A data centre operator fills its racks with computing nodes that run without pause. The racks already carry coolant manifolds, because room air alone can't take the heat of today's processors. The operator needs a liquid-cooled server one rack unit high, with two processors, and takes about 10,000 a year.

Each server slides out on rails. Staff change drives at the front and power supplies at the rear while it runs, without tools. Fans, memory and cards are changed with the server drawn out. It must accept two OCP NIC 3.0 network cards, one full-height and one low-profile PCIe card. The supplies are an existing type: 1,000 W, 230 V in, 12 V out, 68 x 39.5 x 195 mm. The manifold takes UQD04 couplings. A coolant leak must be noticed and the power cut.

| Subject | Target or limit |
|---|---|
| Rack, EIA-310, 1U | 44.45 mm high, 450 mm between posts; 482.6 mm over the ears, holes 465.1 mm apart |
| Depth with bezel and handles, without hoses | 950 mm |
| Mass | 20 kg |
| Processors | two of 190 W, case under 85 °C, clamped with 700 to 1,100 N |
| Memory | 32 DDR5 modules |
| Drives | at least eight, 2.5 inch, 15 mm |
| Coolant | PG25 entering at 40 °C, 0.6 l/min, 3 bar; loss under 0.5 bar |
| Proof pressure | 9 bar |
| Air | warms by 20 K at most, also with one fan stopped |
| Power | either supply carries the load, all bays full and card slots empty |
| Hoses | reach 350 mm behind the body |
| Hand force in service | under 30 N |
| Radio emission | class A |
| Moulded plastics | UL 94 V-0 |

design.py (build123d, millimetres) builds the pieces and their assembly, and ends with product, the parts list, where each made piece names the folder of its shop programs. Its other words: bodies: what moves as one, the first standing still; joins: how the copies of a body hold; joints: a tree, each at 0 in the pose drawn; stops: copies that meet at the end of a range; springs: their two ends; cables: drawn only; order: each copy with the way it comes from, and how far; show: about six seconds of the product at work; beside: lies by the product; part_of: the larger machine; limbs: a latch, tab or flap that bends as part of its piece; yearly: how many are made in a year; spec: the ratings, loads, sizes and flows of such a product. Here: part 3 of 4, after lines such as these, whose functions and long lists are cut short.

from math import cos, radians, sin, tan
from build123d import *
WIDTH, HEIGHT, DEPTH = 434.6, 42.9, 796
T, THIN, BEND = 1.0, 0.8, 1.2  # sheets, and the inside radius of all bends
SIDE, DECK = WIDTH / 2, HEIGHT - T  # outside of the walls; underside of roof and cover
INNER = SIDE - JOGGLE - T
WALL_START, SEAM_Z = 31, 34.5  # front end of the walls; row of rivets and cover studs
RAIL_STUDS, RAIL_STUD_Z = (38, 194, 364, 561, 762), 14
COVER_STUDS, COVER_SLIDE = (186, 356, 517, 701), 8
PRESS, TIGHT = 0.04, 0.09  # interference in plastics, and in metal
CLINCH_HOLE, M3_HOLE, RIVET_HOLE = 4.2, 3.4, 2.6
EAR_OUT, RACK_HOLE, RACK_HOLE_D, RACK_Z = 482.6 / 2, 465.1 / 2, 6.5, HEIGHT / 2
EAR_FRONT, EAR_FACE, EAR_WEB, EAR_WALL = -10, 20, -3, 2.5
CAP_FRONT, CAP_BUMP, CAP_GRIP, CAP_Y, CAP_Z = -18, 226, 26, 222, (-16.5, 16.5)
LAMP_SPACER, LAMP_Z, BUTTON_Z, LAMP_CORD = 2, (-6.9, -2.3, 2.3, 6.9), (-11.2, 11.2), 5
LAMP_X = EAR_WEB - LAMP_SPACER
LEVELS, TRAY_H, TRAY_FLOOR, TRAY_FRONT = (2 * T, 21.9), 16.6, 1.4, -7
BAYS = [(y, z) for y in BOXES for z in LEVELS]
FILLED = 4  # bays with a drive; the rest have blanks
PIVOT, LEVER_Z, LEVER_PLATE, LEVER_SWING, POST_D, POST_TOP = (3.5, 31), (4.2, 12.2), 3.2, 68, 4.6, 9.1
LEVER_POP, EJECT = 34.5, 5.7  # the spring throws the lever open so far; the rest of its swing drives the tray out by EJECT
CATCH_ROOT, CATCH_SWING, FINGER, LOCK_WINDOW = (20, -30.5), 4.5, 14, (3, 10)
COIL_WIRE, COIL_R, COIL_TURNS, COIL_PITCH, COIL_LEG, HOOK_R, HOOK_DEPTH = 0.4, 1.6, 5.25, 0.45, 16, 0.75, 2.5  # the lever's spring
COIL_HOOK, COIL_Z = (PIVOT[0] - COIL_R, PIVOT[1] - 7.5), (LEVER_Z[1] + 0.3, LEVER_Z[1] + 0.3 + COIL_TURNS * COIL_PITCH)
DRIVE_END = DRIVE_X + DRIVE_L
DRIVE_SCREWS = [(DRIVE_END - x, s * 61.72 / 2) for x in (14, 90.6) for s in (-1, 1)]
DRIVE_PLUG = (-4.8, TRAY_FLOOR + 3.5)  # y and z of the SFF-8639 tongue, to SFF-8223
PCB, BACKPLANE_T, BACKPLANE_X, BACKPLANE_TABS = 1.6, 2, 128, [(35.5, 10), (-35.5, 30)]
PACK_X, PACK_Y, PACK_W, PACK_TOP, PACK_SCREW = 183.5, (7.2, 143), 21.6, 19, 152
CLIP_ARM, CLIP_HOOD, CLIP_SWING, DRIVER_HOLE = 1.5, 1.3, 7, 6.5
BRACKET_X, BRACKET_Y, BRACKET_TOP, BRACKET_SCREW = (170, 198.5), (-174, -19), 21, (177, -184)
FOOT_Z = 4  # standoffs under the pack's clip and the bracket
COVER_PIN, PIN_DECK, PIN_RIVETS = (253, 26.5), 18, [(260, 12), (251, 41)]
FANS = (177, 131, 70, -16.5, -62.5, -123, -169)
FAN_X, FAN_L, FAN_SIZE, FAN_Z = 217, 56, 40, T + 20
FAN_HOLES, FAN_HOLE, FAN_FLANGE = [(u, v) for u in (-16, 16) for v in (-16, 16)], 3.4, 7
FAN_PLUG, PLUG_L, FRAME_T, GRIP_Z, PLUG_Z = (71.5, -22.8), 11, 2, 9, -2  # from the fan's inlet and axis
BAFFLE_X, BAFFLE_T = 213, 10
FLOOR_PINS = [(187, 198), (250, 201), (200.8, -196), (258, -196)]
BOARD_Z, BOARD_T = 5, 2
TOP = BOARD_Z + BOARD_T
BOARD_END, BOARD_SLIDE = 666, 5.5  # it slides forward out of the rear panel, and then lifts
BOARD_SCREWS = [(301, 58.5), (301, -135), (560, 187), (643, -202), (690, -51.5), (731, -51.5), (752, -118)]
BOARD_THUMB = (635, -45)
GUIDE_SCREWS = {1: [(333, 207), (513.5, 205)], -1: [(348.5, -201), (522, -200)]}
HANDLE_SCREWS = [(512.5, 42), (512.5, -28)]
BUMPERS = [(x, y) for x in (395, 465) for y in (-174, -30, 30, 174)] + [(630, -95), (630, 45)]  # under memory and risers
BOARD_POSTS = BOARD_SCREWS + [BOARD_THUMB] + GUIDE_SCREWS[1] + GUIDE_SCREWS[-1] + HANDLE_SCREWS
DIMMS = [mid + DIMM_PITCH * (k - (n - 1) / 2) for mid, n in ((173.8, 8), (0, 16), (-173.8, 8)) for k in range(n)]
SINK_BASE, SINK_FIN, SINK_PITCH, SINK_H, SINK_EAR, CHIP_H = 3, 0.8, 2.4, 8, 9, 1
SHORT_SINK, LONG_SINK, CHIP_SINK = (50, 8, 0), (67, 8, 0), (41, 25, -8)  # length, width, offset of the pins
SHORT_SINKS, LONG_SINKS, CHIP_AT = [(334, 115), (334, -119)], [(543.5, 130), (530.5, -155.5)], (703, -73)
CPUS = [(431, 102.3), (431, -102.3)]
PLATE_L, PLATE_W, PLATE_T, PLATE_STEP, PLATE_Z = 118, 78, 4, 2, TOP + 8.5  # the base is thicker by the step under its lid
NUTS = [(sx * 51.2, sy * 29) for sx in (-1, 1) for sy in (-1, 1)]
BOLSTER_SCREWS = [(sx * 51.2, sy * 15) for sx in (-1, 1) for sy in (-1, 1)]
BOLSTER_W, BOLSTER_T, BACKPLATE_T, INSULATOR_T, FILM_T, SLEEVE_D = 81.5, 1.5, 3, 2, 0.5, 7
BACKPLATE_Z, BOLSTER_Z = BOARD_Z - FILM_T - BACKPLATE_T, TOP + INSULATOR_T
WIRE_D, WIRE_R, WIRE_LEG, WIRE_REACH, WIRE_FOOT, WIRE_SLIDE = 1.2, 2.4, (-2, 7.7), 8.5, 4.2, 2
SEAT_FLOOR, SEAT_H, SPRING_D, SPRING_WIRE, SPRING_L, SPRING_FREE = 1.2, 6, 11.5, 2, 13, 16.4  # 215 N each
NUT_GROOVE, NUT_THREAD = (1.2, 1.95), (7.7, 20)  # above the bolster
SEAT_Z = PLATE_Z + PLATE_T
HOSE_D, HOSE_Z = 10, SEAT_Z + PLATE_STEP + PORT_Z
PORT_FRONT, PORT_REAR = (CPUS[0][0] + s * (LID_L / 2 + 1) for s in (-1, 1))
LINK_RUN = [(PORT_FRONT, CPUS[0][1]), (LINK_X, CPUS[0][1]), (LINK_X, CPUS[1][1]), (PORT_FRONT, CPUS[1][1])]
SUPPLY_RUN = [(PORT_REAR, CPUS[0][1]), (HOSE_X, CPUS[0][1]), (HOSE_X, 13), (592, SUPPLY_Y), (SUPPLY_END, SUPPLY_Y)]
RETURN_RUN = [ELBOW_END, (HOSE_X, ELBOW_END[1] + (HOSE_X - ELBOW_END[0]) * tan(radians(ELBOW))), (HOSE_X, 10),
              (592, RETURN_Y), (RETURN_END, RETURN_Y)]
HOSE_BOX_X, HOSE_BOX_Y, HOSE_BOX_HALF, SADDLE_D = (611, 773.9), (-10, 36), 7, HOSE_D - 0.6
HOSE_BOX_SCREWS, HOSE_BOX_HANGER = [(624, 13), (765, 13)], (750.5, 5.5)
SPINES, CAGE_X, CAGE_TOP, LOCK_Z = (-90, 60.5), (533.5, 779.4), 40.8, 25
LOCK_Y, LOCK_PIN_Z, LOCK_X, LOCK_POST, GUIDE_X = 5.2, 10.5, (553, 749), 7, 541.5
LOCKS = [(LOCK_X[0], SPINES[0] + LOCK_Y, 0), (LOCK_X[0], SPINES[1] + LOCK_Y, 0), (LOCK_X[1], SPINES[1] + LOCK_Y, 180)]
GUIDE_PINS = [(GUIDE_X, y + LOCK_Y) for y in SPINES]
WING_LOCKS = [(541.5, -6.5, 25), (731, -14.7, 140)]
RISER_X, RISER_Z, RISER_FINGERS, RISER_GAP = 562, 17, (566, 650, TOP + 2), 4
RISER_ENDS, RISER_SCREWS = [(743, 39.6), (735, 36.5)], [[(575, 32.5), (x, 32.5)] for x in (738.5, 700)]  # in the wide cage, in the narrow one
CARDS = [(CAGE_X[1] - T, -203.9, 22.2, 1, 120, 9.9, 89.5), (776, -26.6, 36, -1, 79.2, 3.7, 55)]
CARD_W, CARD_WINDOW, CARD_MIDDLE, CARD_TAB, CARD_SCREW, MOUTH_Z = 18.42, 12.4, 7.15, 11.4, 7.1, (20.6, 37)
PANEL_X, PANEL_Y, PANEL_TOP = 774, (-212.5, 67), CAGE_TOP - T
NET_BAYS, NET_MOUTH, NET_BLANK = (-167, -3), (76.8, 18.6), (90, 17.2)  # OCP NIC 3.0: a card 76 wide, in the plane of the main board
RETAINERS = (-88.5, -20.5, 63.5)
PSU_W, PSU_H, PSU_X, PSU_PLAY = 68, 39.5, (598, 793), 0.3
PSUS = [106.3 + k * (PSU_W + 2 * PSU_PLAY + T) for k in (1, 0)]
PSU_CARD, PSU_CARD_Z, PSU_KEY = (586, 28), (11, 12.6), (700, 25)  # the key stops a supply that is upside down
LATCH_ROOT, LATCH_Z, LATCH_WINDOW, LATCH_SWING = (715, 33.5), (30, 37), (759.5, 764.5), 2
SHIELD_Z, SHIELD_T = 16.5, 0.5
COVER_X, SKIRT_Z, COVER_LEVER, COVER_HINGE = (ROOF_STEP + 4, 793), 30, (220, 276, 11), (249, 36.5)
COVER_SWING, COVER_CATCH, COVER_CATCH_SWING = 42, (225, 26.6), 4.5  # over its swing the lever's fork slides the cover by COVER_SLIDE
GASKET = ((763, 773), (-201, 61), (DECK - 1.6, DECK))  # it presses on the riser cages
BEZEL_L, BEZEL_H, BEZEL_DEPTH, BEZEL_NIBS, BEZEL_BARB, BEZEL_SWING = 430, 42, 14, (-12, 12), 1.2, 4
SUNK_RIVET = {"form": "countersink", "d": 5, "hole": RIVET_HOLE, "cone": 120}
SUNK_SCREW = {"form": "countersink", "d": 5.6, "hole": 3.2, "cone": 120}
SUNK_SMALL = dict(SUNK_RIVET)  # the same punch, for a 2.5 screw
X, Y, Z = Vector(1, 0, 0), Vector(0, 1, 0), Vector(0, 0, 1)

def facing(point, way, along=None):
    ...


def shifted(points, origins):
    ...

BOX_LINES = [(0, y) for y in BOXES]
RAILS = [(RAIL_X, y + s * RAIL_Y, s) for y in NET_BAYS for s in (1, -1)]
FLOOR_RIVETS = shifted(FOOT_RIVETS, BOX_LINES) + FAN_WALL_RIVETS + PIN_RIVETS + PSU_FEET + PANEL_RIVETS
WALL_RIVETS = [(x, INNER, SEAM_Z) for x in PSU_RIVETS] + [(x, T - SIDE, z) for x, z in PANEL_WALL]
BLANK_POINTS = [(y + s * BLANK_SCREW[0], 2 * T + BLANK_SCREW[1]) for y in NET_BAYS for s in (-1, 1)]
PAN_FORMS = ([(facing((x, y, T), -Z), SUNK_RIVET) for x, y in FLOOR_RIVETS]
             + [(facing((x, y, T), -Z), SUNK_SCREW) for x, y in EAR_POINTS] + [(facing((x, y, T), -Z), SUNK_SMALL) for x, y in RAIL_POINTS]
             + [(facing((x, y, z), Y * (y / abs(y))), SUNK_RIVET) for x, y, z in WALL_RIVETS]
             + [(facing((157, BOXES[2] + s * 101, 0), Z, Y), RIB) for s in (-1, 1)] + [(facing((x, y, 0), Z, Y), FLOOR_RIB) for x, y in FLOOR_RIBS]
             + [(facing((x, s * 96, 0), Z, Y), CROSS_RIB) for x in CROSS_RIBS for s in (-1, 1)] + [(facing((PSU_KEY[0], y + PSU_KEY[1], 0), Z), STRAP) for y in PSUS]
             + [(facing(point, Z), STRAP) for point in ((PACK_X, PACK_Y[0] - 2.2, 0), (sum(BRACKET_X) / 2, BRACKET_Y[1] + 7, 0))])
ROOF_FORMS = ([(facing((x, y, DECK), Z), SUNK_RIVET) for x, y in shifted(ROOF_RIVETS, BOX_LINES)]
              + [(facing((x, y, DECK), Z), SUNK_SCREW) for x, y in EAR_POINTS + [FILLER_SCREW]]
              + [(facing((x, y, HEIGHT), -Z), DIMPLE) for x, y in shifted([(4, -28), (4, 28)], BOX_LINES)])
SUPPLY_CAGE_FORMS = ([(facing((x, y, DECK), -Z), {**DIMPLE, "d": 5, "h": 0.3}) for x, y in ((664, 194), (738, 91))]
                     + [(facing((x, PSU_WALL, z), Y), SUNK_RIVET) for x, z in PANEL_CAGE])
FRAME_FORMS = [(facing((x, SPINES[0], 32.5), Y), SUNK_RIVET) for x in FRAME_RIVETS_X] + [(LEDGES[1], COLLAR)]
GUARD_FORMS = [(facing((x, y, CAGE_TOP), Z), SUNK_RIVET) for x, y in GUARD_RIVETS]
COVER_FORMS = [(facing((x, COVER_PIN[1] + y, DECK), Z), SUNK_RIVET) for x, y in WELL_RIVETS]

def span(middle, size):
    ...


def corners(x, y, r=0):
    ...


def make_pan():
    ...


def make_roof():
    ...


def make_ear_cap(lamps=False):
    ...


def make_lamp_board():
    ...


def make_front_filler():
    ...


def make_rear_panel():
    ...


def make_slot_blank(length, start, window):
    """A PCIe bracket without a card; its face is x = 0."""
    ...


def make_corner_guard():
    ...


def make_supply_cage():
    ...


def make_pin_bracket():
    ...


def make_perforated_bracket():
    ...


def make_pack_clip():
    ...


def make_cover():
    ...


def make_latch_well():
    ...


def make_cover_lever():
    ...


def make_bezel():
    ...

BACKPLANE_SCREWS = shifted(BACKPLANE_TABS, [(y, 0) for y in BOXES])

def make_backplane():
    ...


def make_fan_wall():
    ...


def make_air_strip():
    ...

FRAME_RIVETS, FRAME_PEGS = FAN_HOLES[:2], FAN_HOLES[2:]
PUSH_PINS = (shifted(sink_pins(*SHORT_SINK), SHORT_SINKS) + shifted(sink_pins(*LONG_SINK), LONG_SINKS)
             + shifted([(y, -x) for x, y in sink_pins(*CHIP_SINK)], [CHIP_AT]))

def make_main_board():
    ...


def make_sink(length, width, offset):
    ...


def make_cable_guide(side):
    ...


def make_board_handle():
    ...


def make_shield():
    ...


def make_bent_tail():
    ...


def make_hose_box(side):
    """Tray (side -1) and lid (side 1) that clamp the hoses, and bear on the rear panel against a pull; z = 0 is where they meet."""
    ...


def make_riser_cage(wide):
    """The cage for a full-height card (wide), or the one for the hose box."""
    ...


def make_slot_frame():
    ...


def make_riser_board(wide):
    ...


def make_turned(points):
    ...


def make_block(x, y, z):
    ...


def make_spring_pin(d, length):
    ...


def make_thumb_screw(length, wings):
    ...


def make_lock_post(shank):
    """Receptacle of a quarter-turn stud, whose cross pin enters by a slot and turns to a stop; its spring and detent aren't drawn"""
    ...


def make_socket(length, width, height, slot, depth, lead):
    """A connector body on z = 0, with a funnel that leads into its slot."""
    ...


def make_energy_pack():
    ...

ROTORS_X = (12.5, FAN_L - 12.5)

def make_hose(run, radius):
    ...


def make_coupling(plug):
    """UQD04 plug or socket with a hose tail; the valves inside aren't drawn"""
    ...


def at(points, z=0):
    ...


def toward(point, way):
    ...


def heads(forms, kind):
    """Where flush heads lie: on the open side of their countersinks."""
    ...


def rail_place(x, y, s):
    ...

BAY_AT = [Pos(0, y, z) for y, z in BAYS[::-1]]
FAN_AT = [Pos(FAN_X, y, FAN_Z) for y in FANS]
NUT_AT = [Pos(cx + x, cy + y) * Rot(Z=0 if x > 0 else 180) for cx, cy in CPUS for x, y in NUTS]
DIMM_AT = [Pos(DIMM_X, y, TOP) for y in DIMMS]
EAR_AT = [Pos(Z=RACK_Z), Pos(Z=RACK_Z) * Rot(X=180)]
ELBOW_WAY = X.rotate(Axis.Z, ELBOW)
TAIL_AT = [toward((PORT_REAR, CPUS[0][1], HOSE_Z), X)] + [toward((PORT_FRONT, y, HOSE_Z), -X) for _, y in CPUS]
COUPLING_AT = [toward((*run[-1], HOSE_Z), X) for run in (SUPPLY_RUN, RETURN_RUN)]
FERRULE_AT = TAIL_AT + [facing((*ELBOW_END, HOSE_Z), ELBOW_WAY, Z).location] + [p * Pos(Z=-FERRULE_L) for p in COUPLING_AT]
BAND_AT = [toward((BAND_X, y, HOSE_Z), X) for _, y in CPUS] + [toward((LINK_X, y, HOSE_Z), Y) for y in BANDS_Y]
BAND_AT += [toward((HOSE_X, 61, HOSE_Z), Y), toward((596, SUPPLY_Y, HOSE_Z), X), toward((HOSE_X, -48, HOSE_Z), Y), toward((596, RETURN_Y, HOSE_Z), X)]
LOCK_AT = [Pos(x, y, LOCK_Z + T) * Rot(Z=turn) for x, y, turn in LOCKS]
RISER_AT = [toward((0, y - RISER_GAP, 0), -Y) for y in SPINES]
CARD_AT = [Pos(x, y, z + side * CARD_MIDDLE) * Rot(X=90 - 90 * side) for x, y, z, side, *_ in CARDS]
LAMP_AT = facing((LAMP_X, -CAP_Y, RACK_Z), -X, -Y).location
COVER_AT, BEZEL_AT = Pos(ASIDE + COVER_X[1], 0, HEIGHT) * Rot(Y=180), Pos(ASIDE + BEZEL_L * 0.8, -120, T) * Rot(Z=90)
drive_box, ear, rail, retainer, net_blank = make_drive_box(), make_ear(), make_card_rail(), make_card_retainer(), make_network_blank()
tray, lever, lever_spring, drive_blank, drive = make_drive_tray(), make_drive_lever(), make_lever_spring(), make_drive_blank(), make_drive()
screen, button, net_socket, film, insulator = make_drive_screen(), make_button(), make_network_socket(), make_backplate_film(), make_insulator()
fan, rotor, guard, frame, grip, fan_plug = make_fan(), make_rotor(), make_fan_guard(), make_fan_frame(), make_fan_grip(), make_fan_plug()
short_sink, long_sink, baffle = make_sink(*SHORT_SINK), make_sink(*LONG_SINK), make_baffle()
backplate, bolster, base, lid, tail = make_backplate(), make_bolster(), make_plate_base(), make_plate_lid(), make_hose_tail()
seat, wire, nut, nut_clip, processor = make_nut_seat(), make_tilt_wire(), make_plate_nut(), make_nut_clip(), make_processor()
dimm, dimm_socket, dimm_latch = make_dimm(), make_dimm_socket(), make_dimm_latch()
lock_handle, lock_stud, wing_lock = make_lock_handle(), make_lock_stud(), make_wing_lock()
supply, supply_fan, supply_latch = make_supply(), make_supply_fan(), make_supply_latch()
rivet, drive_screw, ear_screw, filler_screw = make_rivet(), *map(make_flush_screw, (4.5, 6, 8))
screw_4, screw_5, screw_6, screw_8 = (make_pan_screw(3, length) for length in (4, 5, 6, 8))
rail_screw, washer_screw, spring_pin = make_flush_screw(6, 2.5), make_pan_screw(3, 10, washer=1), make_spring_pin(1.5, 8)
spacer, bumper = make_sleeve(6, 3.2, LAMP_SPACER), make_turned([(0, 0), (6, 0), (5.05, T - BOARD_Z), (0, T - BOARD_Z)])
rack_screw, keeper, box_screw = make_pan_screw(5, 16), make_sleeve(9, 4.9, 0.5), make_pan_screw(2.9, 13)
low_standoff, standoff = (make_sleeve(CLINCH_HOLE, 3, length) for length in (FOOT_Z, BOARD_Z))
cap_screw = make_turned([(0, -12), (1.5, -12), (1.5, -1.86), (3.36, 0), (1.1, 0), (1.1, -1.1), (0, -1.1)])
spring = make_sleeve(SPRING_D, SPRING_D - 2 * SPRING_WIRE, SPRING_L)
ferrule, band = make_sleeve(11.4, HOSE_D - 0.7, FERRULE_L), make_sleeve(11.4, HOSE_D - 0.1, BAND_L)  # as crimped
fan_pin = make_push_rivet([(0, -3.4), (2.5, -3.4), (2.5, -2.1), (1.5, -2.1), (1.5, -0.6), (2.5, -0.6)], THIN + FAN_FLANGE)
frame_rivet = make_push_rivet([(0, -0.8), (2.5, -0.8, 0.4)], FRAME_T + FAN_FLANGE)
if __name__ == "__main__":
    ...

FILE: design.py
    push_pin = make_turned([(0.7, -9), (1.2, -9), (1.9, -6), (1.4, -6), (1.4, 0), (2.6, 0), (2.6, 7), (3.3, 7), (3.3, 8, 0.6), (0, 8), (0, 7.2), (1.8, 7.2), (1.8, 0.8), (0.7, 0.8)])
    pivot_pin = make_turned([(0, 5.2), (1.02, 5.2), (1.02, 15.2), (1.8, 15.2), (1.8, 16.4, 0.8), (0, 16.4)])
    bolster_stud, cover_stud = (make_turned(corners((0, d / 2), (0, length))) for d, length in ((4, 20), (3 + TIGHT, 3.5)))

    shank = [(0, -T), ((CLINCH_HOLE + TIGHT) / 2, -T), ((CLINCH_HOLE + TIGHT) / 2, 0)]
    rail_stud = make_turned(shank + [(2.8, 0), (2.8, 0.5), (2, 0.5), (2, 2.3), (3.5, 2.3), (3.5, 3.7, 0.8), (0, 3.7)])
    lock_post, guide_pin = make_lock_post(shank), make_turned(shank + [(2, 0), (2, 29), (1.2, 31), (0, 31)])
    short_stage, long_stage = (make_block(span(0, 6), span(0, size[0] - 2 * SINK_EAR), (0, CHIP_H)) for size in (SHORT_SINK, LONG_SINK))
    cpu_socket = make_socket(82, 62, 5.8, (77.7, 56.7), 1.3, 0.5)
    fan_header = make_socket(18, 12, 8, (PLUG_L + 0.3, 7.3), 6, 1.5)
    riser_socket = make_socket(92, 7.4, 9.5, (84.4, 1.7), 7.5, 1)
    drive_socket = make_socket(42, 4.8, BACKPLANE_X - DRIVE_END + 5.2, (36.4, 1.5), 5.2, 1.2)
    supply_socket = make_socket(62, 2 * (SHIELD_Z - sum(PSU_CARD_Z) / 2), 20, (2 * PSU_CARD[1] + 0.4, 1.8), 11, 1.8)

    assembly = Compound(children=[
        Pos() * make_pan(),  # Pan
        Pos() * make_roof(),  # Roof
        *[p * drive_box for p in at(BOX_LINES)],  # Drive box
        *[p * rivet for p in heads(PAN_FORMS + ROOF_FORMS, SUNK_RIVET)],  # Rivet
        *[toward((x, s * SIDE, RAIL_STUD_Z), Y * s) * rail_stud for s in (1, -1) for x in RAIL_STUDS],  # Rail stud

        *[p * standoff for p in at(BOARD_POSTS)],  # Board standoff
        *[p * lock_post for p in at(LOCKS, T)],  # Lock post
        *[p * guide_pin for p in at(GUIDE_PINS + FLOOR_PINS, T)],  # Guide pin
        *[p * low_standoff for p in at([(PACK_X, PACK_SCREW), BRACKET_SCREW])],  # Low standoff

        *[toward((x, y, z), -Y) * low_standoff for y, points in zip(SPINES, RISER_SCREWS) for x, z in points],  # Low standoff
        *[p * ear for p in EAR_AT],  # Ear
        *[p * ear_screw for p in heads(ROOF_FORMS, SUNK_SCREW)[:4] + heads(PAN_FORMS, SUNK_SCREW)],  # Ear screw
        *[toward((EAR_FACE - EAR_WALL, s * RACK_HOLE, RACK_Z), -X) * rack_screw for s in (1, -1)],  # Rack screw
        *[toward((EAR_FACE, s * RACK_HOLE, RACK_Z), X) * keeper for s in (1, -1)],  # Screw keeper
        EAR_AT[0] * make_ear_cap(),  # Left cap
        EAR_AT[1] * make_ear_cap(lamps=True),  # Right cap
        *[p * toward((EAR_FRONT - 2, CAP_Y, z), -X) * cap_screw for p in EAR_AT for z in CAP_Z],  # Cap screw
        LAMP_AT * make_lamp_board(),  # Lamp board
        *[LAMP_AT * Pos(0, z, PCB) * button for z in BUTTON_Z],  # Button
        *[toward((LAMP_X, -CAP_Y, RACK_Z + z), X) * spacer for z in CAP_Z],  # Lamp spacer
        Pos() * make_front_filler(),  # Front filler
        heads(ROOF_FORMS, SUNK_SCREW)[4] * filler_screw,  # Filler screw
        facing((BACKPLANE_X + BACKPLANE_T, 0, 0), -X, -Y).location * make_backplane(),  # Backplane
        *[toward((BACKPLANE_X + BACKPLANE_T, y, z), X) * screw_4 for y, z in BACKPLANE_SCREWS],  # Short screw
        *[p * toward((BACKPLANE_X, *DRIVE_PLUG), -X) * drive_socket for p in BAY_AT],  # Drive socket
        *[p * tray for p in BAY_AT[:FILLED]],  # Drive tray
        *[p * lever for p in BAY_AT[:FILLED]],  # Drive lever
        *[p * lever_spring for p in BAY_AT[:FILLED]],  # Lever spring
        *[p * Pos(*PIVOT) * pivot_pin for p in BAY_AT[:FILLED]],  # Pivot pin
        *[p * drive for p in BAY_AT[:FILLED]],  # Drive
        *[p * toward((x, y, 0), -Z) * drive_screw for p in BAY_AT[:FILLED] for x, y in DRIVE_SCREWS],  # Drive screw
        *[p * drive_blank for p in BAY_AT[FILLED:]],  # Drive blank
        *[p * screen for p in BAY_AT],  # Drive screen
        Pos(PACK_X, 0) * make_energy_pack(),  # Energy pack
        Pos(PACK_X, 0) * make_pack_clip(),  # Pack clip
        Pos(PACK_X, PACK_SCREW, FOOT_Z + 2) * screw_5,  # Clip screw
        Pos() * make_perforated_bracket(),  # Perforated bracket
        Pos(*BRACKET_SCREW, FOOT_Z + T) * make_thumb_screw(4, wings=False),  # Thumb screw
        Pos() * make_pin_bracket(),  # Pin bracket
        Pos(*COVER_PIN, PIN_DECK) * make_turned(shank + [(2.5, 0), (2.5, 10.5, 1.5), (0, 10.5)]),  # Cover pin
        Pos() * make_fan_wall(),  # Fan wall
        Pos(Z=DECK - SHIELD_T) * make_air_strip(),  # Air strip
        *[Pos(BAFFLE_X + k * BAFFLE_T, s * (INNER - 8), T) * baffle for s in (1, -1) for k in (0, 1)],  # Baffle
        *[p * fan for p in FAN_AT],  # Fan
        *[p * Pos(x) * Rot(Z=turn) * rotor for p in FAN_AT for x, turn in zip(ROTORS_X, (0, 180))],  # Fan rotor
        *[p * guard for p in FAN_AT],  # Fan guard
        *[p * toward((-THIN, u, v), X) * fan_pin for p in FAN_AT for u, v in FAN_HOLES],  # Fan pin
        *[p * frame for p in FAN_AT],  # Fan frame
        *[p * toward((FAN_L + FRAME_T, u, v), -X) * frame_rivet for p in FAN_AT for u, v in FRAME_RIVETS],  # Frame rivet
        *[p * grip for p in FAN_AT],  # Fan grip
        *[p * fan_plug for p in FAN_AT],  # Fan plug
        *[p * Pos(*FAN_PLUG, TOP - FAN_Z) * fan_header for p in FAN_AT],  # Fan header
        *[p * Rot(X=180) * bumper for p in at(BUMPERS, T)],  # Bumper
        Pos(Z=BOARD_Z) * make_main_board(),  # Main board
        *[p * screw_6 for p in at(BOARD_SCREWS, TOP)],  # Board screw
        Pos(*BOARD_THUMB, TOP) * make_thumb_screw(6, wings=True),  # Wing screw
        Pos(Z=TOP) * make_cable_guide(1),  # Left guide
        Pos(Z=TOP) * make_cable_guide(-1),  # Right guide
        Pos(Z=TOP) * make_board_handle(),  # Board handle
        *[p * screw_8 for p in at(GUIDE_SCREWS[1] + GUIDE_SCREWS[-1] + HANDLE_SCREWS, TOP + 2)],  # Long screw
        *[p * dimm_socket for p in DIMM_AT],  # Memory socket
        *[p * Rot(Z=turn) * dimm_latch for p in DIMM_AT[::2] for turn in (0, 180)],  # Grey latch
        *[p * Rot(Z=turn) * dimm_latch for p in DIMM_AT[1::2] for turn in (0, 180)],  # Black latch
        *[p * dimm for p in DIMM_AT],  # Memory module
        *[p * short_stage for p in at(SHORT_SINKS, TOP)],  # Front regulator
        *[p * long_stage for p in at(LONG_SINKS, TOP)],  # Rear regulator
        Pos(*CHIP_AT, TOP) * make_block(span(0, 19), span(0, 19), (0, CHIP_H)),  # Controller
        *[p * short_sink for p in at(SHORT_SINKS, TOP + CHIP_H)],  # Short sink
        *[p * long_sink for p in at(LONG_SINKS, TOP + CHIP_H)],  # Long sink
        Pos(*CHIP_AT, TOP + CHIP_H) * Rot(Z=-90) * make_sink(*CHIP_SINK),  # Controller sink
        *[p * push_pin for p in at(PUSH_PINS, TOP + CHIP_H + SINK_BASE)],  # Push pin
        *[Pos(BOARD_END, y, BOARD_Z + BOARD_T / 2) * net_socket for y in NET_BAYS],  # Network socket
        *[p * backplate for p in at(CPUS, BACKPLATE_Z)],  # Backplate
        *[p * film for p in at(CPUS, BOARD_Z - FILM_T)],  # Backplate film
        *[p * insulator for p in at(CPUS, TOP)],  # Insulator
        *[p * bolster for p in at(CPUS, BOLSTER_Z)],  # Bolster
        *[p * bolster_stud for p in at(shifted(NUTS, CPUS), BACKPLATE_Z)],  # Bolster stud
        *[p * washer_screw for p in at(shifted(BOLSTER_SCREWS, CPUS), BOLSTER_Z + BOLSTER_T + 1)],  # Bolster screw
        *[p * cpu_socket for p in at(CPUS, TOP)],  # Processor socket
        *[p * processor for p in at(CPUS, TOP)],  # Processor
        *[p * base for p in at(CPUS, PLATE_Z)],  # Cold plate base
        *[p * lid for p in at(CPUS, SEAT_Z + PLATE_STEP)],  # Cold plate lid
        *[p * tail for p in TAIL_AT],  # Hose tail
        Pos(PORT_REAR, CPUS[1][1], HOSE_Z) * make_bent_tail(),  # Bent tail
        *[p * Pos(Z=SEAT_Z) * seat for p in NUT_AT],  # Nut seat
        *[p * wire for p in NUT_AT],  # Tilt wire
        *[p * Pos(Z=SEAT_Z + SEAT_FLOOR) * spring for p in NUT_AT],  # Plate spring
        *[p * Pos(Z=BOLSTER_Z + BOLSTER_T) * nut for p in NUT_AT],  # Plate nut
        *[p * Pos(Z=BOLSTER_Z + BOLSTER_T + NUT_GROOVE[0]) * Rot(Z=180) * nut_clip for p in NUT_AT],  # Nut clip
        Pos(Z=HOSE_Z) * make_hose(SUPPLY_RUN, 28),  # Supply hose
        Pos(Z=HOSE_Z) * make_hose(LINK_RUN, 42),  # Link hose
        Pos(Z=HOSE_Z) * make_hose(RETURN_RUN, 28),  # Return hose
        *[p * ferrule for p in FERRULE_AT],  # Ferrule
        *[p * band for p in BAND_AT],  # Hose band
        COUPLING_AT[0] * make_coupling(plug=False),  # Coupling socket
        COUPLING_AT[1] * make_coupling(plug=True),  # Coupling plug
        Pos(Z=HOSE_Z) * make_hose_box(-1),  # Hose tray
        Pos(Z=HOSE_Z) * make_hose_box(1),  # Hose lid
        *[p * box_screw for p in at(HOSE_BOX_SCREWS, HOSE_Z + HOSE_BOX_HALF)],  # Box screw
        Pos(*HOSE_BOX_HANGER, CAGE_TOP) * filler_screw,  # Hanger screw
        Pos(0, SPINES[0]) * make_riser_cage(wide=True),  # Wide cage
        Pos(0, SPINES[1]) * make_riser_cage(wide=False),  # Narrow cage
        Pos() * make_slot_frame(),  # Slot frame
        *[p * rivet for p in heads(FRAME_FORMS + GUARD_FORMS, SUNK_RIVET)],  # Cage rivet
        RISER_AT[0] * make_riser_board(wide=True),  # Double riser
        RISER_AT[1] * make_riser_board(wide=False),  # Riser board
        *[p * Pos(x, z, PCB) * screw_5 for p, points in zip(RISER_AT, RISER_SCREWS) for x, z in points],  # Riser screw
        *[Pos(sum(RISER_FINGERS[:2]) / 2, y - RISER_GAP - PCB / 2, TOP) * riser_socket for y in SPINES],  # Riser socket
        *[Pos(x, spine + y, CAGE_TOP) * Rot(Z=turn) * wing_lock for spine in SPINES for x, y, turn in WING_LOCKS],  # Wing lock
        *[p * lock_stud for p in LOCK_AT],  # Lock stud
        *[p * Pos(Z=LOCK_PIN_Z) * lock_handle for p in LOCK_AT],  # Lock handle
        *[p * toward((-4, 0, LOCK_PIN_Z), X) * spring_pin for p in LOCK_AT],  # Handle pin
        Pos() * make_rear_panel(),  # Rear panel
        *[p * rivet for p in heads(SUPPLY_CAGE_FORMS, SUNK_RIVET)],  # Panel rivet
        *[Pos(PANEL_X + T, y, 2 * T) * net_blank for y in NET_BAYS],  # Network blank
        CARD_AT[0] * make_slot_blank(*CARDS[0][4:]),  # Long blank
        CARD_AT[1] * make_slot_blank(*CARDS[1][4:]),  # Short blank
        *[toward((PANEL_X + T + THIN, y, z), X) * screw_4 for y, z in BLANK_POINTS],  # Blank screw
        *[p * toward((CARD_SCREW, -THIN, 0), -Y) * screw_4 for p in CARD_AT],  # Blank screw
        *[rail_place(*p) * rail for p in RAILS],  # Card rail
        *[p * rail_screw for p in heads(PAN_FORMS, SUNK_SMALL)],  # Rail screw
        *[Pos(PANEL_X, y, PANEL_TOP) * retainer for y in RETAINERS],  # Card retainer
        Pos() * make_corner_guard(),  # Corner guard
        Pos() * make_supply_cage(),  # Supply cage

        *[toward((PSU_CARD[0] - 9, y, sum(PSU_CARD_Z) / 2), X) * supply_socket for y in PSUS],  # Supply socket
        Pos(Z=SHIELD_Z) * make_shield(),  # Shield
        *[Pos(0, y) * supply for y in PSUS],  # Supply
        *[Pos(0, y) * supply_fan for y in PSUS],  # Supply handle
        *[Pos(0, y) * supply_latch for y in PSUS],  # Supply latch
        COVER_AT * make_cover(),  # Cover

        *[COVER_AT * toward((x, s * SIDE, SEAM_Z), -Y * s) * cover_stud for s in (1, -1) for x in COVER_STUDS],  # Cover stud
        COVER_AT * make_block(*GASKET),  # Cover gasket
        COVER_AT * Pos(0, COVER_PIN[1]) * make_latch_well(),  # Latch well
        *[COVER_AT * p * rivet for p in heads(COVER_FORMS, SUNK_RIVET)],  # Well rivet
        COVER_AT * Pos(0, COVER_PIN[1]) * make_cover_lever(),  # Cover lever
        COVER_AT * toward((COVER_HINGE[0], COVER_PIN[1] - 12, COVER_HINGE[1]), Y) * make_spring_pin(2, 24),  # Lever pin
        BEZEL_AT * make_bezel(),  # Bezel
    ])


# ---------------------------------------------------------------- product

def copies(name, last, first=1):
    return [f"{name}-{k}" for k in range(first, last + 1)]


def joined(some, others, how):
    """Joins each of some to its share of the others."""
    return [[a, others[k * len(others) // len(some)], how] for k, a in enumerate(some)]


def made(material, finish, *names, **more):
    return {n: {"folder": n.lower().replace(" ", "_"), "material": material, "finish": finish, **more} for n in names}


def unit(name, material, finish, grams, **more):
    return {"bought": name, "material": material, "finish": finish, "grams": grams, **more}


def thread(d, start, end, male=True, pitch=0.5):
    return [{"male": male, "d": d, "pitch": pitch, "from": [0, 0, start], "to": [0, 0, end]}]


def put(some, way, travel=60, **more):
    return {"put": [some] if isinstance(some, str) else some, "from": list(way), "travel": travel, **more}


def group(name, *steps):
    return {"group": name, "steps": list(steps)}


def first(name):
    return {"put": [name]}


def by_side(name):
    """The copies at the front nuts of the cold plates (-1), and at the rear ones (1)."""
    return [([copy for copy, (x, _) in zip(copies(name, 8), NUTS * 2) if x * s > 0], s) for s in (-1, 1)]


STEEL, PLASTIC, ZINC = "galvanised steel DX51D", "PC-ABS V0", "zinc steel"
BLACK, GREY, BLUE, MAROON = "black plastic", "#4a4a4c plastic", "#3548d8 plastic", "#9a3558 plastic"
FAN_UNIT = "counter-rotating fan 40 x 56 12 V 18 W 32 CFM 1300 Pa"
SUPPLY_UNIT = "plug-in power supply 230 V to 12 V 1000 W, with fuse, fan, handle and latch"
SOCKET_UNIT = "DDR5 memory socket, 288 contacts, with latches"
HOSE_UNIT = "braided EPDM coolant hose 6 x 10, 40 bar burst"
N_FANS, N_DIMMS = len(FANS), len(DIMMS)

pieces = {
    **made(STEEL, ZINC, "Pan", "Roof", "Drive box", "Fan wall", "Fan guard", "Pin bracket", "Perforated bracket", "Rear panel", "Network blank",
           "Short blank", "Long blank", "Corner guard", "Supply cage", "Wide cage", "Narrow cage", "Slot frame", "Cover", "Latch well", "Backplate"),
    **made("stainless steel 304", "stainless steel", "Bolster", "Hose tail", "Bent tail"),
    **made("stainless spring steel 301", "stainless steel", "Lever spring", "Tilt wire", "Drive screen", flexible=True),
    **made("spring steel", "blackened steel", "Plate spring"),
    **made("aluminium 6063-T6", "dark grey", "Ear"),
    **made(PLASTIC, BLACK, "Fan frame", "Left guide", "Right guide", "Cover lever", "Bezel"),
    **made("PA6 V0", BLACK, "Nut seat"),
    **made(PLASTIC, BLACK, "Card retainer", flexible=True),
    **made(PLASTIC, GREY, "Left cap", "Right cap", "Front filler", "Drive tray", "Drive lever", "Drive blank", "Hose tray", "Hose lid", "Card rail"),
    **made(PLASTIC, BLUE, "Pack clip", "Board handle", "Lock handle"),
    **made(PLASTIC, MAROON, "Fan grip"),
    **made("foam", "dark grey foam", "Baffle"),
    **made("PC V0", "#303032 plastic", "Shield", "Air strip", "Backplate film", "Insulator"),
    **made("copper", "copper", "Cold plate base", "Short sink", "Long sink", "Controller sink"),
    **made("copper", "dark grey", "Cold plate lid"),
    **made("FR4", "green", "Main board", "Backplane", "Riser board", "Double riser", "Lamp board"),
    **{name: unit("blind rivet 2.5 x 5, countersunk, steel, grip 1.5 to 2.5", "mild steel", ZINC, 0.15, set=True)
       for name in ("Rivet", "Panel rivet", "Cage rivet", "Well rivet")},
    "Rail stud": unit("self-clinching keyhole stud 4 x 3.7, knurled", "mild steel", "blackened steel", 0.7),
    "Cover pin": unit("self-clinching pilot pin 5 x 10.5, knurled", "mild steel", ZINC, 1.6),
    "Cover stud": unit("self-clinching pin 3 x 3.5, knurled", "mild steel", ZINC, 0.2),
    "Board standoff": {"bought": "STANDOFF M3x5"},
    "Guide pin": unit("self-clinching pilot pin 4 x 31, knurled", "mild steel", ZINC, 3),
    "Lock post": unit("self-clinching quarter-turn receptacle 7 x 25, knurled, with spring and detent", "mild steel", ZINC, 7),
    "Low standoff": {"bought": "STANDOFF M3x4"},
    "Bolster stud": {"bought": "STUD M4x20"},
    "Ear screw": unit("thin-head countersunk socket screw M3 x 6", "steel", ZINC, 0.4, threads=thread(3, -0.8, -6)),
    "Drive screw": unit("thin-head countersunk socket screw M3 x 4.5", "steel", ZINC, 0.3, threads=thread(3, -0.8, -4.5)),
    **{name: unit("thin-head countersunk thread-forming socket screw 3 x 8", "steel", ZINC, 0.5, threads=thread(3, -0.8, -8, pitch=-0.8))
       for name in ("Filler screw", "Hanger screw")},
    "Cap screw": {"bought": "ISO10642 M3x12", "finish": "blackened steel"},
    "Rail screw": unit("thin-head countersunk thread-forming socket screw 2.5 x 6", "steel", ZINC, 0.3, threads=thread(2.5, -0.8, -6, pitch=-0.8)),
    "Rack screw": {"bought": "ISO7045 M5x16", "finish": "blackened steel", "hosted": True},
    "Screw keeper": unit("push-on retaining washer for M5", "PA6", BLACK, 0.05, flexible=True),
    **{name: {"bought": "ISO7045 M3x4"} for name in ("Short screw", "Blank screw")},
    **{name: {"bought": "ISO7045 M3x5"} for name in ("Clip screw", "Riser screw")},
    "Board screw": {"bought": "ISO7045 M3x6"},
    "Bolster screw": unit("pan head screw M3 x 10 with captive spring washer", "steel", ZINC, 1, threads=thread(3, -1, -10)),
    "Bumper": {"bought": "FOOT 12x4"},
    "Lamp spacer": unit("round spacer M3 x 2, bore 3.2, outside 6, nylon", "PA6", "white plastic", 0.05),
    "Long screw": {"bought": "ISO7045 M3x8"},
    "Box screw": {"bought": "TAPPING 2.9x13", "finish": "blackened steel"},
    "Thumb screw": unit("captive thumb screw M3 x 4 with plastic cap", "steel", BLUE, 2, threads=thread(3, 0, -4)),
    "Wing screw": unit("captive wing screw M3 x 6 with plastic cap", "steel", BLUE, 2.5, threads=thread(3, 0, -6)),
    "Lock stud": unit("captive quarter-turn stud 3 with eye and cross pin", "steel", ZINC, 2.4),
    "Handle pin": unit("slotted spring pin ISO 8752 1.5 x 8, heavy duty, 1.58 kN", "spring steel", "oiled spring steel", 0.07, flexible=True),
    "Lever pin": unit("slotted spring pin DIN 1481 2 x 24", "spring steel", "oiled spring steel", 0.35, flexible=True),
    "Pivot pin": unit("ISO 8746 round-head grooved pin 2 x 10", "steel", ZINC, 0.4),
    "Wing lock": unit("push-in wing clip 4", "PA6", "white plastic", 0.3, flexible=True),
    "Push pin": unit("push pin 3 with spring, for heat sinks", "PA6", "copper", 1.2, flexible=True),
    "Fan pin": unit("barbed push-in mounting pin for hole 3.4, with groove", "PA6", BLACK, 0.15, flexible=True),
    "Frame rivet": unit("barbed push rivet for hole 3.4, grip 9", "PA6", BLACK, 0.1, flexible=True),
    "Plate nut": unit("heat sink sleeve nut M4, socket drive T30", "steel", "bronze", 7, threads=thread(4, *NUT_THREAD, False, 0.7)),
    "Nut clip": {"bought": "DIN6799 6"},
    "Cover gasket": unit("fabric-over-foam EMI gasket 10 x 1.6, self-adhesive", "foam", "grey foam", 3),
    "Button": unit("tact switch 4.5 x 4.5 x 7", "PA6", BLACK, 0.2),
    "Network socket": unit("OCP 4C+ straddle-mount connector", "LCP", BLACK, 6),
    "Drive": unit("solid-state drive 2.5 inch 15 mm, 12 V 14 W", "aluminium", "aluminium", 150,
                  threads=[{"male": False, "d": 3, "pitch": 0.5, "from": [x, y, TRAY_FLOOR], "to": [x, y, TRAY_FLOOR + 4.5]} for x, y in DRIVE_SCREWS]),
    "Drive socket": unit("SFF-8639 drive connector", "LCP", BLACK, 3),
    "Energy pack": unit("backup capacitor pack 12 V with protection and thermistor", "ABS", GREY, 110),
    "Fan": unit(FAN_UNIT, "PBT-GF30", GREY, 70),
    "Fan rotor": unit(FAN_UNIT, "PBT-GF30", BLACK, 15),
    "Fan plug": unit("blind-mate plug, 6 contacts", "PA6", BLACK, 1.5),
    "Fan header": unit("blind-mate connector, 6 contacts", "LCP", GREY, 1.5),
    "Memory socket": unit(SOCKET_UNIT, "LCP", BLACK, 8),
    "Grey latch": unit(SOCKET_UNIT, "PA6", "light grey plastic", 0.4, flexible=True),
    "Black latch": unit(SOCKET_UNIT, "PA6", GREY, 0.4, flexible=True),
    "Memory module": unit("DDR5 registered DIMM 12 V 6 W", "FR4", "#6fa552 plastic", 20),
    "Front regulator": unit("multiphase regulator chip module 12 V to 1.8 V, 4 W", "epoxy", BLACK, 1),
    "Rear regulator": unit("multiphase regulator chip module 12 V to 1.8 V, 4 W", "epoxy", BLACK, 1.5),
    "Controller": unit("management controller chip, ball grid, 3.3 V 4 W", "epoxy", BLACK, 1.5),
    "Processor socket": unit("land-grid processor socket", "LCP", BLACK, 35),
    "Processor": unit("server processor chip 77.5 x 56.5, 190 W", "copper", "nickel", 110),
    **{name: unit(HOSE_UNIT, "rubber EPDM", "#4a4a4c rubber", 30, tube=HOSE_D) for name in ("Supply hose", "Link hose", "Return hose")},
    "Ferrule": unit("crimp ferrule for hose 10", "stainless steel 304", "stainless steel", 1.8),
    "Hose band": unit("crimp band for hose 10, holds the leak cord", "stainless steel 304", "stainless steel", 1.8),
    "Coupling socket": unit("UQD04 quick coupling socket with valve, Cv 0.8, hose tail 6", "stainless steel 304", "stainless steel", 70),
    "Coupling plug": unit("UQD04 quick coupling plug with valve, Cv 0.8, hose tail 6", "stainless steel 304", "stainless steel", 35),
    "Riser socket": unit("riser card-edge connector", "LCP", BLACK, 8),
    "Supply socket": unit("power card-edge connector 12 V 100 A", "LCP", BLACK, 18),
    "Supply": unit(SUPPLY_UNIT, "galvanised steel", ZINC, 820),
    "Supply handle": unit(SUPPLY_UNIT, "PBT-GF30", GREY, 60),
    "Supply latch": unit(SUPPLY_UNIT, "stainless spring steel 301", MAROON, 8, flexible=True),
}

bodies, joints, stops, limbs, springs, order = {"chassis": []}, [], [], [], [], []
FANS_OF = {name: copies(name, N_FANS) for name in ("Fan", "Fan guard", "Fan frame", "Fan grip", "Fan plug", "Fan header")}
BRAZED = ["Cold plate lid-1", "Cold plate lid-2"]
HOSE_ENDS = list(zip(copies("Hose tail", 3) + ["Bent tail-1", "Coupling socket-1", "Coupling plug-1"], copies("Ferrule", 6),
                     ["Supply hose-1", "Link hose-1", "Link hose-1", "Return hose-1", "Supply hose-1", "Return hose-1"]))
CAGES, SINKS = ["Wide cage-1", "Narrow cage-1"], copies("Short sink", 2) + copies("Long sink", 2) + ["Controller sink-1"]
CHIPS = copies("Front regulator", 2) + copies("Rear regulator", 2) + ["Controller-1"]
SOLDERED = (copies("Memory socket", N_DIMMS) + copies("Processor socket", 2) + FANS_OF["Fan header"] + copies("Riser socket", 2)
            + copies("Supply socket", 2) + CHIPS)
NET_SOCKETS, CARRIERS = copies("Network socket", 2), copies("Drive tray", FILLED) + copies("Drive blank", 10 - FILLED)
LATCHES = [f"{name} latch-{2 * k + end}" for k in range(N_DIMMS // 2) for name in ("Grey", "Black") for end in (1, 2)]
STANDOFFS, PINS = copies("Board standoff", len(BOARD_POSTS)) + copies("Low standoff", 2), copies("Lock post", 3) + copies("Guide pin", 6)
N_FLOOR, N_WALL = len(FLOOR_RIVETS), len(FLOOR_RIVETS) + len(WALL_RIVETS)

joins = (joined(STANDOFFS + PINS + copies("Rail stud", 10), ["Pan-1"], "press") + joined(copies("Low standoff", 6, 3), CAGES, "press")
         + joined(copies("Button", 2), ["Lamp board-1"], "solder") + joined(copies("Screw keeper", 2), copies("Rack screw", 2), "press")
         + [["Cover pin-1", "Pin bracket-1", "press"], ["Lever pin-1", "Latch well-1", "press"], ["Cover gasket-1", "Cover-1", "glue"]]
         + joined(copies("Drive socket", 10), ["Backplane-1"], "solder") + joined(SOLDERED + NET_SOCKETS, ["Main board-1"], "solder")
         + joined(copies("Pivot pin", FILLED), copies("Drive tray", FILLED), "press") + joined(copies("Drive screen", 10), CARRIERS, "glue")
         + joined(copies("Drive blank", 10 - FILLED), copies("Drive box", 5 - FILLED // 2)[::-1], "snap")
         + joined(copies("Baffle", 4) + copies("Bumper", len(BUMPERS)), ["Pan-1"], "glue")
         + [["Air strip-1", "Fan wall-1", "glue"]] + [["Shield-1", socket, "glue"] for socket in copies("Supply socket", 2)]
         + joined(copies("Fan pin", 4 * N_FANS), FANS_OF["Fan"], "snap") + joined(copies("Frame rivet", 2 * N_FANS), FANS_OF["Fan"], "snap")
         + joined(FANS_OF["Fan grip"], FANS_OF["Fan frame"], "weld")
         + joined(LATCHES, copies("Memory module", N_DIMMS), "snap") + joined(copies("Push pin", 10), ["Main board-1"], "snap")
         + joined(copies("Bolster stud", 8), copies("Backplate", 2), "press") + joined(copies("Tilt wire", 8), copies("Nut seat", 8), "clamp")
         + joined(copies("Nut clip", 8), copies("Plate nut", 8), "clamp")
         + joined(BRAZED, copies("Cold plate base", 2), "braze") + joined(copies("Hose tail", 3) + ["Bent tail-1"], BRAZED, "braze")
         + [[a, hose, "crimp"] for tail_name, sleeve, hose in HOSE_ENDS for a in (tail_name, sleeve)]
         + joined(copies("Hose band", 5), ["Link hose-1"], "crimp") + joined(copies("Hose band", 9, 6), ["Supply hose-1", "Return hose-1"], "crimp") + joined(copies("Wing lock", 4), CAGES, "snap")
         + joined(copies("Handle pin", 3), copies("Lock stud", 3), "press") + joined(copies("Card retainer", 3), ["Rear panel-1"], "snap")
         + joined(copies("Cover stud", 8), ["Cover-1"], "press") + [["Bezel-1", "Cover-1", "rests"]])

order += [
    first("Pan-1"), put(STANDOFFS, -Z, 30), put(PINS, Z, 10), put(copies("Rail stud", 5), Y, 10), put(copies("Rail stud", 10, 6), -Y, 10),
    put(copies("Drive box", 5), Z), put(copies("Rivet", 10), -Z, 10),
    group("backplane", first("Backplane-1"), put(copies("Drive socket", 10), -X, 10)), put("@backplane", Z), put(copies("Short screw", 10), X, 20),
    group("pin bracket", first("Pin bracket-1"), put("Cover pin-1", Z, 10)), put("@pin bracket", Z),
    group("rear", first("Supply cage-1"), put("Rear panel-1", -Y, 10), put(copies("Panel rivet", 2), Y, 10)), {"put": ["@rear"], "path": [[DEPTH + 1 - PANEL_X, 0, 0], [0, 0, 60]]},
    put(["Fan wall-1"] + copies("Card rail", 4) + copies("Bumper", len(BUMPERS)), Z), put(copies("Rivet", N_FLOOR, 11) + copies("Rail screw", 8), -Z, 10),
    put(copies("Rivet", N_FLOOR + 3, N_FLOOR + 1), Y, 10), put(copies("Rivet", N_WALL, N_WALL - 1), -Y, 10),
    group("lamps", first("Lamp board-1"), put(copies("Button", 2), -X, 10), put(copies("Lamp spacer", 2), X, 15), put("Right cap-1", -X, 15)),
    *[group(f"ear {k}", first(f"Ear-{k}"), put(f"Rack screw-{k}", -X), put(f"Screw keeper-{k}", X, 20), put(cap, -X, 20),
            put(copies("Cap screw", 2 * k, 2 * k - 1), -X, 20)) for k, cap in ((1, "Left cap-1"), (2, "@lamps"))],
    put("@ear 1", Z), put("@ear 2", Z), put("Front filler-1", Z), put(copies("Ear screw", 8, 5), -Z, 10), put("Roof-1", Z),
    put(copies("Rivet", N_WALL + 30, N_WALL + 1) + copies("Ear screw", 4) + ["Filler screw-1"], Z, 10),
    *[group(f"backplate {k}", first(f"Backplate-{k}"), put(copies("Bolster stud", 4 * k, 4 * k - 3), -Z, 25), put(f"Backplate film-{k}", Z, 25)) for k in (1, 2)],
    group("board", first("Main board-1"), put(SOLDERED + LATCHES, Z, 30), put(NET_SOCKETS, X, 10), put("@backplate 1", -Z, 25), put("@backplate 2", -Z, 25),
          put(copies("Insulator", 2), Z, 30), put(copies("Bolster", 2), Z, 30), put(copies("Bolster screw", 8), Z, 20), put(SINKS + ["Shield-1"], Z, 20),
          put(copies("Push pin", 10), Z, 20)),
    {"put": ["@board"], "path": [[-BOARD_SLIDE, 0, 0], [0, 0, 60]]}, put(["Left guide-1", "Right guide-1", "Board handle-1"], Z),
    put(copies("Board screw", len(BOARD_SCREWS)) + copies("Long screw", 6) + ["Wing screw-1"], Z),
    put(copies("Network blank", 2), X, 30), put(copies("Blank screw", 4), X, 30),
    group("plate 1", first("Cold plate base-1"), put(BRAZED[0], Z, 10), put("Hose tail-1", X, 10), put("Hose tail-2", -X, 10)),
    group("plate 2", first("Cold plate base-2"), put(BRAZED[1], Z, 10), put("Bent tail-1", X, 10), put("Hose tail-3", -X, 10)),
    group("link", first("Link hose-1"), {"put": copies("Hose band", 5) + copies("Ferrule", 3, 2), "along": "Link hose-1"}),
    group("supply", first("Supply hose-1"), {"put": copies("Hose band", 7, 6), "along": "Supply hose-1"}, put("Ferrule-1", -X, 10), put("Ferrule-5", X, 10), put("Coupling socket-1", X, 12)),
    group("return", first("Return hose-1"), {"put": copies("Hose band", 9, 8), "along": "Return hose-1"}, put("Ferrule-4", -ELBOW_WAY, 10), put("Ferrule-6", X, 10), put("Coupling plug-1", X, 12)),
    group("loop", first("@link"), put("@plate 1", X, 12), put("@plate 2", X, 12), put("@return", ELBOW_WAY, 12), put("@supply", X, 12),
          put("Hose tray-1", -Z, 10), put("Hose lid-1", Z, 10), put(copies("Box screw", 2), Z, 20), put(copies("Nut seat", 8), Z, 20),
          put(copies("Plate spring", 8), Z, 20), put(copies("Plate nut", 8), Z, 30), *[put(some, X * s, 10) for some, s in by_side("Nut clip")]),
    put(copies("Processor", 2), Z), put("@loop", Z), *[{"put": some, "path": [[-s * WIRE_SLIDE, 0, 0], [0, 0, 40]]} for some, s in by_side("Tilt wire")],
    put(copies("Memory module", N_DIMMS), Z),
]
for k, (cage, card) in enumerate(zip(CAGES, ("Double riser-1", "Riser board-1")), 1):
    slots = [put("Slot frame-1", Y, 10), put(copies("Cage rivet", 2), Y, 10), put("Corner guard-1", Z, 10), put(copies("Cage rivet", 4, 3), Z, 10),
             put("Long blank-1", -Y, 130), put("Blank screw-5", -Y, 10), put("Short blank-1", Y, 90), put("Blank screw-6", Y, 10)]
    order += [group(f"riser {k}", first(cage), put(copies("Low standoff", 2 * k + 2, 2 * k + 1), Y, 10), put(card, -Y, 10),
                    put(copies("Riser screw", 2 * k, 2 * k - 1), -Y, 10), put(copies("Wing lock", 2 * k, 2 * k - 1), Z, 10), *slots * (k == 1)), put(f"@riser {k}", Z)]
order += [put("Hanger screw-1", Z, 10), put(copies("Card retainer", 3), Z, 10),
          put(copies("Baffle", 4)[::2] + ["Air strip-1"], Z), put(copies("Baffle", 4)[1::2], Z),
          {"put": ["Energy pack-1"], "path": [[0, 6, 0], [0, 0, 50]]},
          put("Pack clip-1", Z), put("Clip screw-1", Z), {"put": ["Perforated bracket-1"], "path": [[0, -7, 0], [0, 0, 50]]}, put("Thumb screw-1", Z)]
limbs += [{"name": "pack catch", "of": "Pack clip-1", "box": [[-12, PACK_Y[1] - 3, FOOT_Z + 2.2], [12, PACK_Y[1] + 36, PACK_TOP + 5]],
           "at": [PACK_X, PACK_Y[1] + 0.7, FOOT_Z + 2.2], "axis": list(-X), "range": [0, CLIP_SWING]},
          {"name": "bezel catch", "of": "Bezel-1", "box": [[3 - BEZEL_H / 2, BEZEL_L / 2 - 2.5, -1], [BEZEL_H / 2 - 2.5, BEZEL_L / 2 + 2, BEZEL_DEPTH + 1]],
           "at": list((BEZEL_AT * Pos(BEZEL_H / 2 - 2.5, BEZEL_L / 2 - 1, BEZEL_DEPTH / 2)).position), "axis": list(Z), "range": [0, BEZEL_SWING]}]

for k, (x, y, turn) in enumerate(LOCKS, 1):
    lock, name, axis = f"lock {k}", f"handle {k}", {"at": [x, y, LOCK_Z], "axis": list(Z)}
    bodies[lock], bodies[name] = [f"Lock stud-{k}", f"Handle pin-{k}"], [f"Lock handle-{k}"]
    joints += [{"name": lock, "type": "hinge", "on": "chassis", "moves": lock, **axis, "range": [0, 90], "after": {name: 90}},
               {"name": name, "type": "hinge", "on": lock, "moves": name, "at": [x, y, LOCK_Z + T + LOCK_PIN_Z], "axis": [-1 if turn else 1, 0, 0],
                "range": [0, 90], "holds_by": [f"Handle pin-{k}", f"Lock handle-{k}"]}]
    stops += [{"joint": lock, "at": end, "between": [f"Lock stud-{k}", f"Lock post-{k}"]} for end in (0, 90)]
    order += [put(f"Lock stud-{k}", Z, turn={**axis, "angle": 90}), put(f"Lock handle-{k}", Z), put(f"Handle pin-{k}", X, 10)]

for k, y in enumerate(FANS, 1):
    name, pins, rivets = f"fan {k}", copies("Fan pin", 4 * k, 4 * k - 3), copies("Frame rivet", 2 * k, 2 * k - 1)
    bodies[name] = [f"{piece}-{k}" for piece in FANS_OF if piece != "Fan header"] + pins + rivets
    joints.append({"name": name, "type": "slide", "on": "chassis", "moves": name, "at": [FAN_X, y, FAN_Z], "axis": list(Z), "range": [0, 45], "comes_out": True})
    for n in (2 * k - 1, 2 * k):
        bodies[f"rotor {n}"] = [f"Fan rotor-{n}"]
        joints.append({"name": f"rotor {n}", "type": "hinge", "on": name, "moves": f"rotor {n}", "at": [FAN_X + FAN_L / 2, y, FAN_Z], "axis": list(X)})
    order += [group(name, {"put": [f"Fan-{k}"] + copies("Fan rotor", 2 * k, 2 * k - 1)}, put(f"Fan guard-{k}", -X, 10), put(pins, -X, 10), put(f"Fan frame-{k}", X, 10),
                    put(rivets + [f"Fan plug-{k}"], X, 20), put(f"Fan grip-{k}", X, 20)), put(f"@{name}", Z)]

loading = len(order)  # lower bays first

for k, (y, z) in enumerate(BAYS[::-1][:FILLED], 1):
    name, holder, arm, screws = f"drive {k}", f"Drive tray-{k}", f"Drive lever-{k}", copies("Drive screw", 4 * k, 4 * k - 3)
    box = f"Drive box-{5 - (k - 1) // 2}"
    bodies[name], bodies[f"lever {k}"] = [holder, f"Drive-{k}", f"Drive screen-{k}", f"Pivot pin-{k}", f"Lever spring-{k}"] + screws, [arm]
    springs.append({"copy": f"Lever spring-{k}", "from": [name, [PIVOT[0] + COIL_LEG, y + PIVOT[1] + COIL_R, z + COIL_Z[1]]],
                    "to": [f"lever {k}", [COIL_HOOK[0], y + COIL_HOOK[1], z + COIL_Z[0] - HOOK_DEPTH]]})
    limbs.append({"name": f"catch {k}", "of": holder, "box": [[TRAY_FRONT - 1, CATCH_ROOT[1] - 6, 0], [CATCH_ROOT[0] - 0.3, CATCH_ROOT[1] + 2.3, TRAY_H + 1]],
                  "at": [CATCH_ROOT[0] - 0.3, y + CATCH_ROOT[1], z + TRAY_H / 2], "axis": list(Z), "range": [0, CATCH_SWING]})
    joints += [{"name": name, "type": "slide", "on": "chassis", "moves": name, "at": [0, y, z], "axis": list(-X), "range": [0, 130], "comes_out": True,
                "after": {f"catch {k}": CATCH_SWING, f"lever {k}": LEVER_POP}},
               {"name": f"lever {k}", "type": "hinge", "on": name, "moves": f"lever {k}", "at": [PIVOT[0], y + PIVOT[1], z], "axis": list(-Z),
                "range": [0, LEVER_SWING], "after": {f"catch {k}": CATCH_SWING, name: 20}, "holds_by": [holder, arm]}]  # its whole swing, clear of the box
    stops += [{"joint": name, "at": 0, "between": [holder, box]}, {"joint": f"lever {k}", "at": LEVER_SWING, "between": [arm, holder]}]
    order[loading:loading] = [group(name, first(holder), put(f"Drive screen-{k}", Z, 20), put(f"Drive-{k}", Z, 20), put(screws, -Z, 10), put(arm, Z, 20),
                                    put(f"Lever spring-{k}", Z, 10), put(f"Pivot pin-{k}", Z, 20)), put(f"@{name}", -X, 140)]
for k in range(10 - FILLED, 0, -1):
    order += [group(f"blank {k}", first(f"Drive blank-{k}"), put(f"Drive screen-{FILLED + k}", Z, 20)), put(f"@blank {k}", -X, 80)]

for k, y in enumerate(PSUS, 1):
    name, latch = f"supply {k}", f"latch {k}"
    bodies[name], bodies[latch] = [f"Supply-{k}", f"Supply handle-{k}"], [f"Supply latch-{k}"]
    joints += [{"name": name, "type": "slide", "on": "chassis", "moves": name, "at": [PSU_X[1], y, 20], "axis": list(X), "range": [0, 215], "comes_out": True,
                "after": {latch: LATCH_SWING}},
               {"name": latch, "type": "hinge", "on": name, "moves": latch, "at": [LATCH_ROOT[0], y + LATCH_ROOT[1], sum(LATCH_Z) / 2], "axis": list(-Z),
                "range": [0, LATCH_SWING], "flexes": f"Supply latch-{k}"}]
    stops.append({"joint": name, "at": 0, "between": [f"Supply-{k}", f"Supply socket-{k}"]})
    order.append(put(bodies[name] + bodies[latch], X, 220))

bodies["cover lever"] = ["Cover lever-1"]
limbs.append({"name": "cover catch", "of": "Cover lever-1", "box": [[COVER_LEVER[0] - 2, -12, COVER_CATCH[1]], [COVER_HINGE[0] - 9.5, 12, HEIGHT + 1]],
              "at": list((COVER_AT * Pos(COVER_CATCH[0], COVER_PIN[1], COVER_CATCH[1])).position), "axis": list(Y), "range": [0, COVER_CATCH_SWING]})
joints.append({"name": "cover lever", "type": "hinge", "on": "chassis", "moves": "cover lever", "axis": list(Y), "range": [0, COVER_SWING], "lifted": True,
               "at": list((COVER_AT * Pos(COVER_HINGE[0], COVER_PIN[1], COVER_HINGE[1])).position), "after": {"cover catch": COVER_CATCH_SWING},
               "holds_by": ["Cover lever-1", "Cover-1"]})
stops.append({"joint": "cover lever", "at": COVER_SWING, "between": ["Cover lever-1", "Latch well-1"]})
order += [group("latch", first("Latch well-1"), put("Cover lever-1", -Z, 25), put("Lever pin-1", Y, 30)),
          group("cover", first("Cover-1"), put(copies("Cover stud", 4), Y, 10), put(copies("Cover stud", 8, 5), -Y, 10), put("Cover gasket-1", Z, 15),
                put("@latch", Z, 25), put(copies("Well rivet", 4), -Z, 10)), put("@cover", X, 350), put("Bezel-1", Z)]
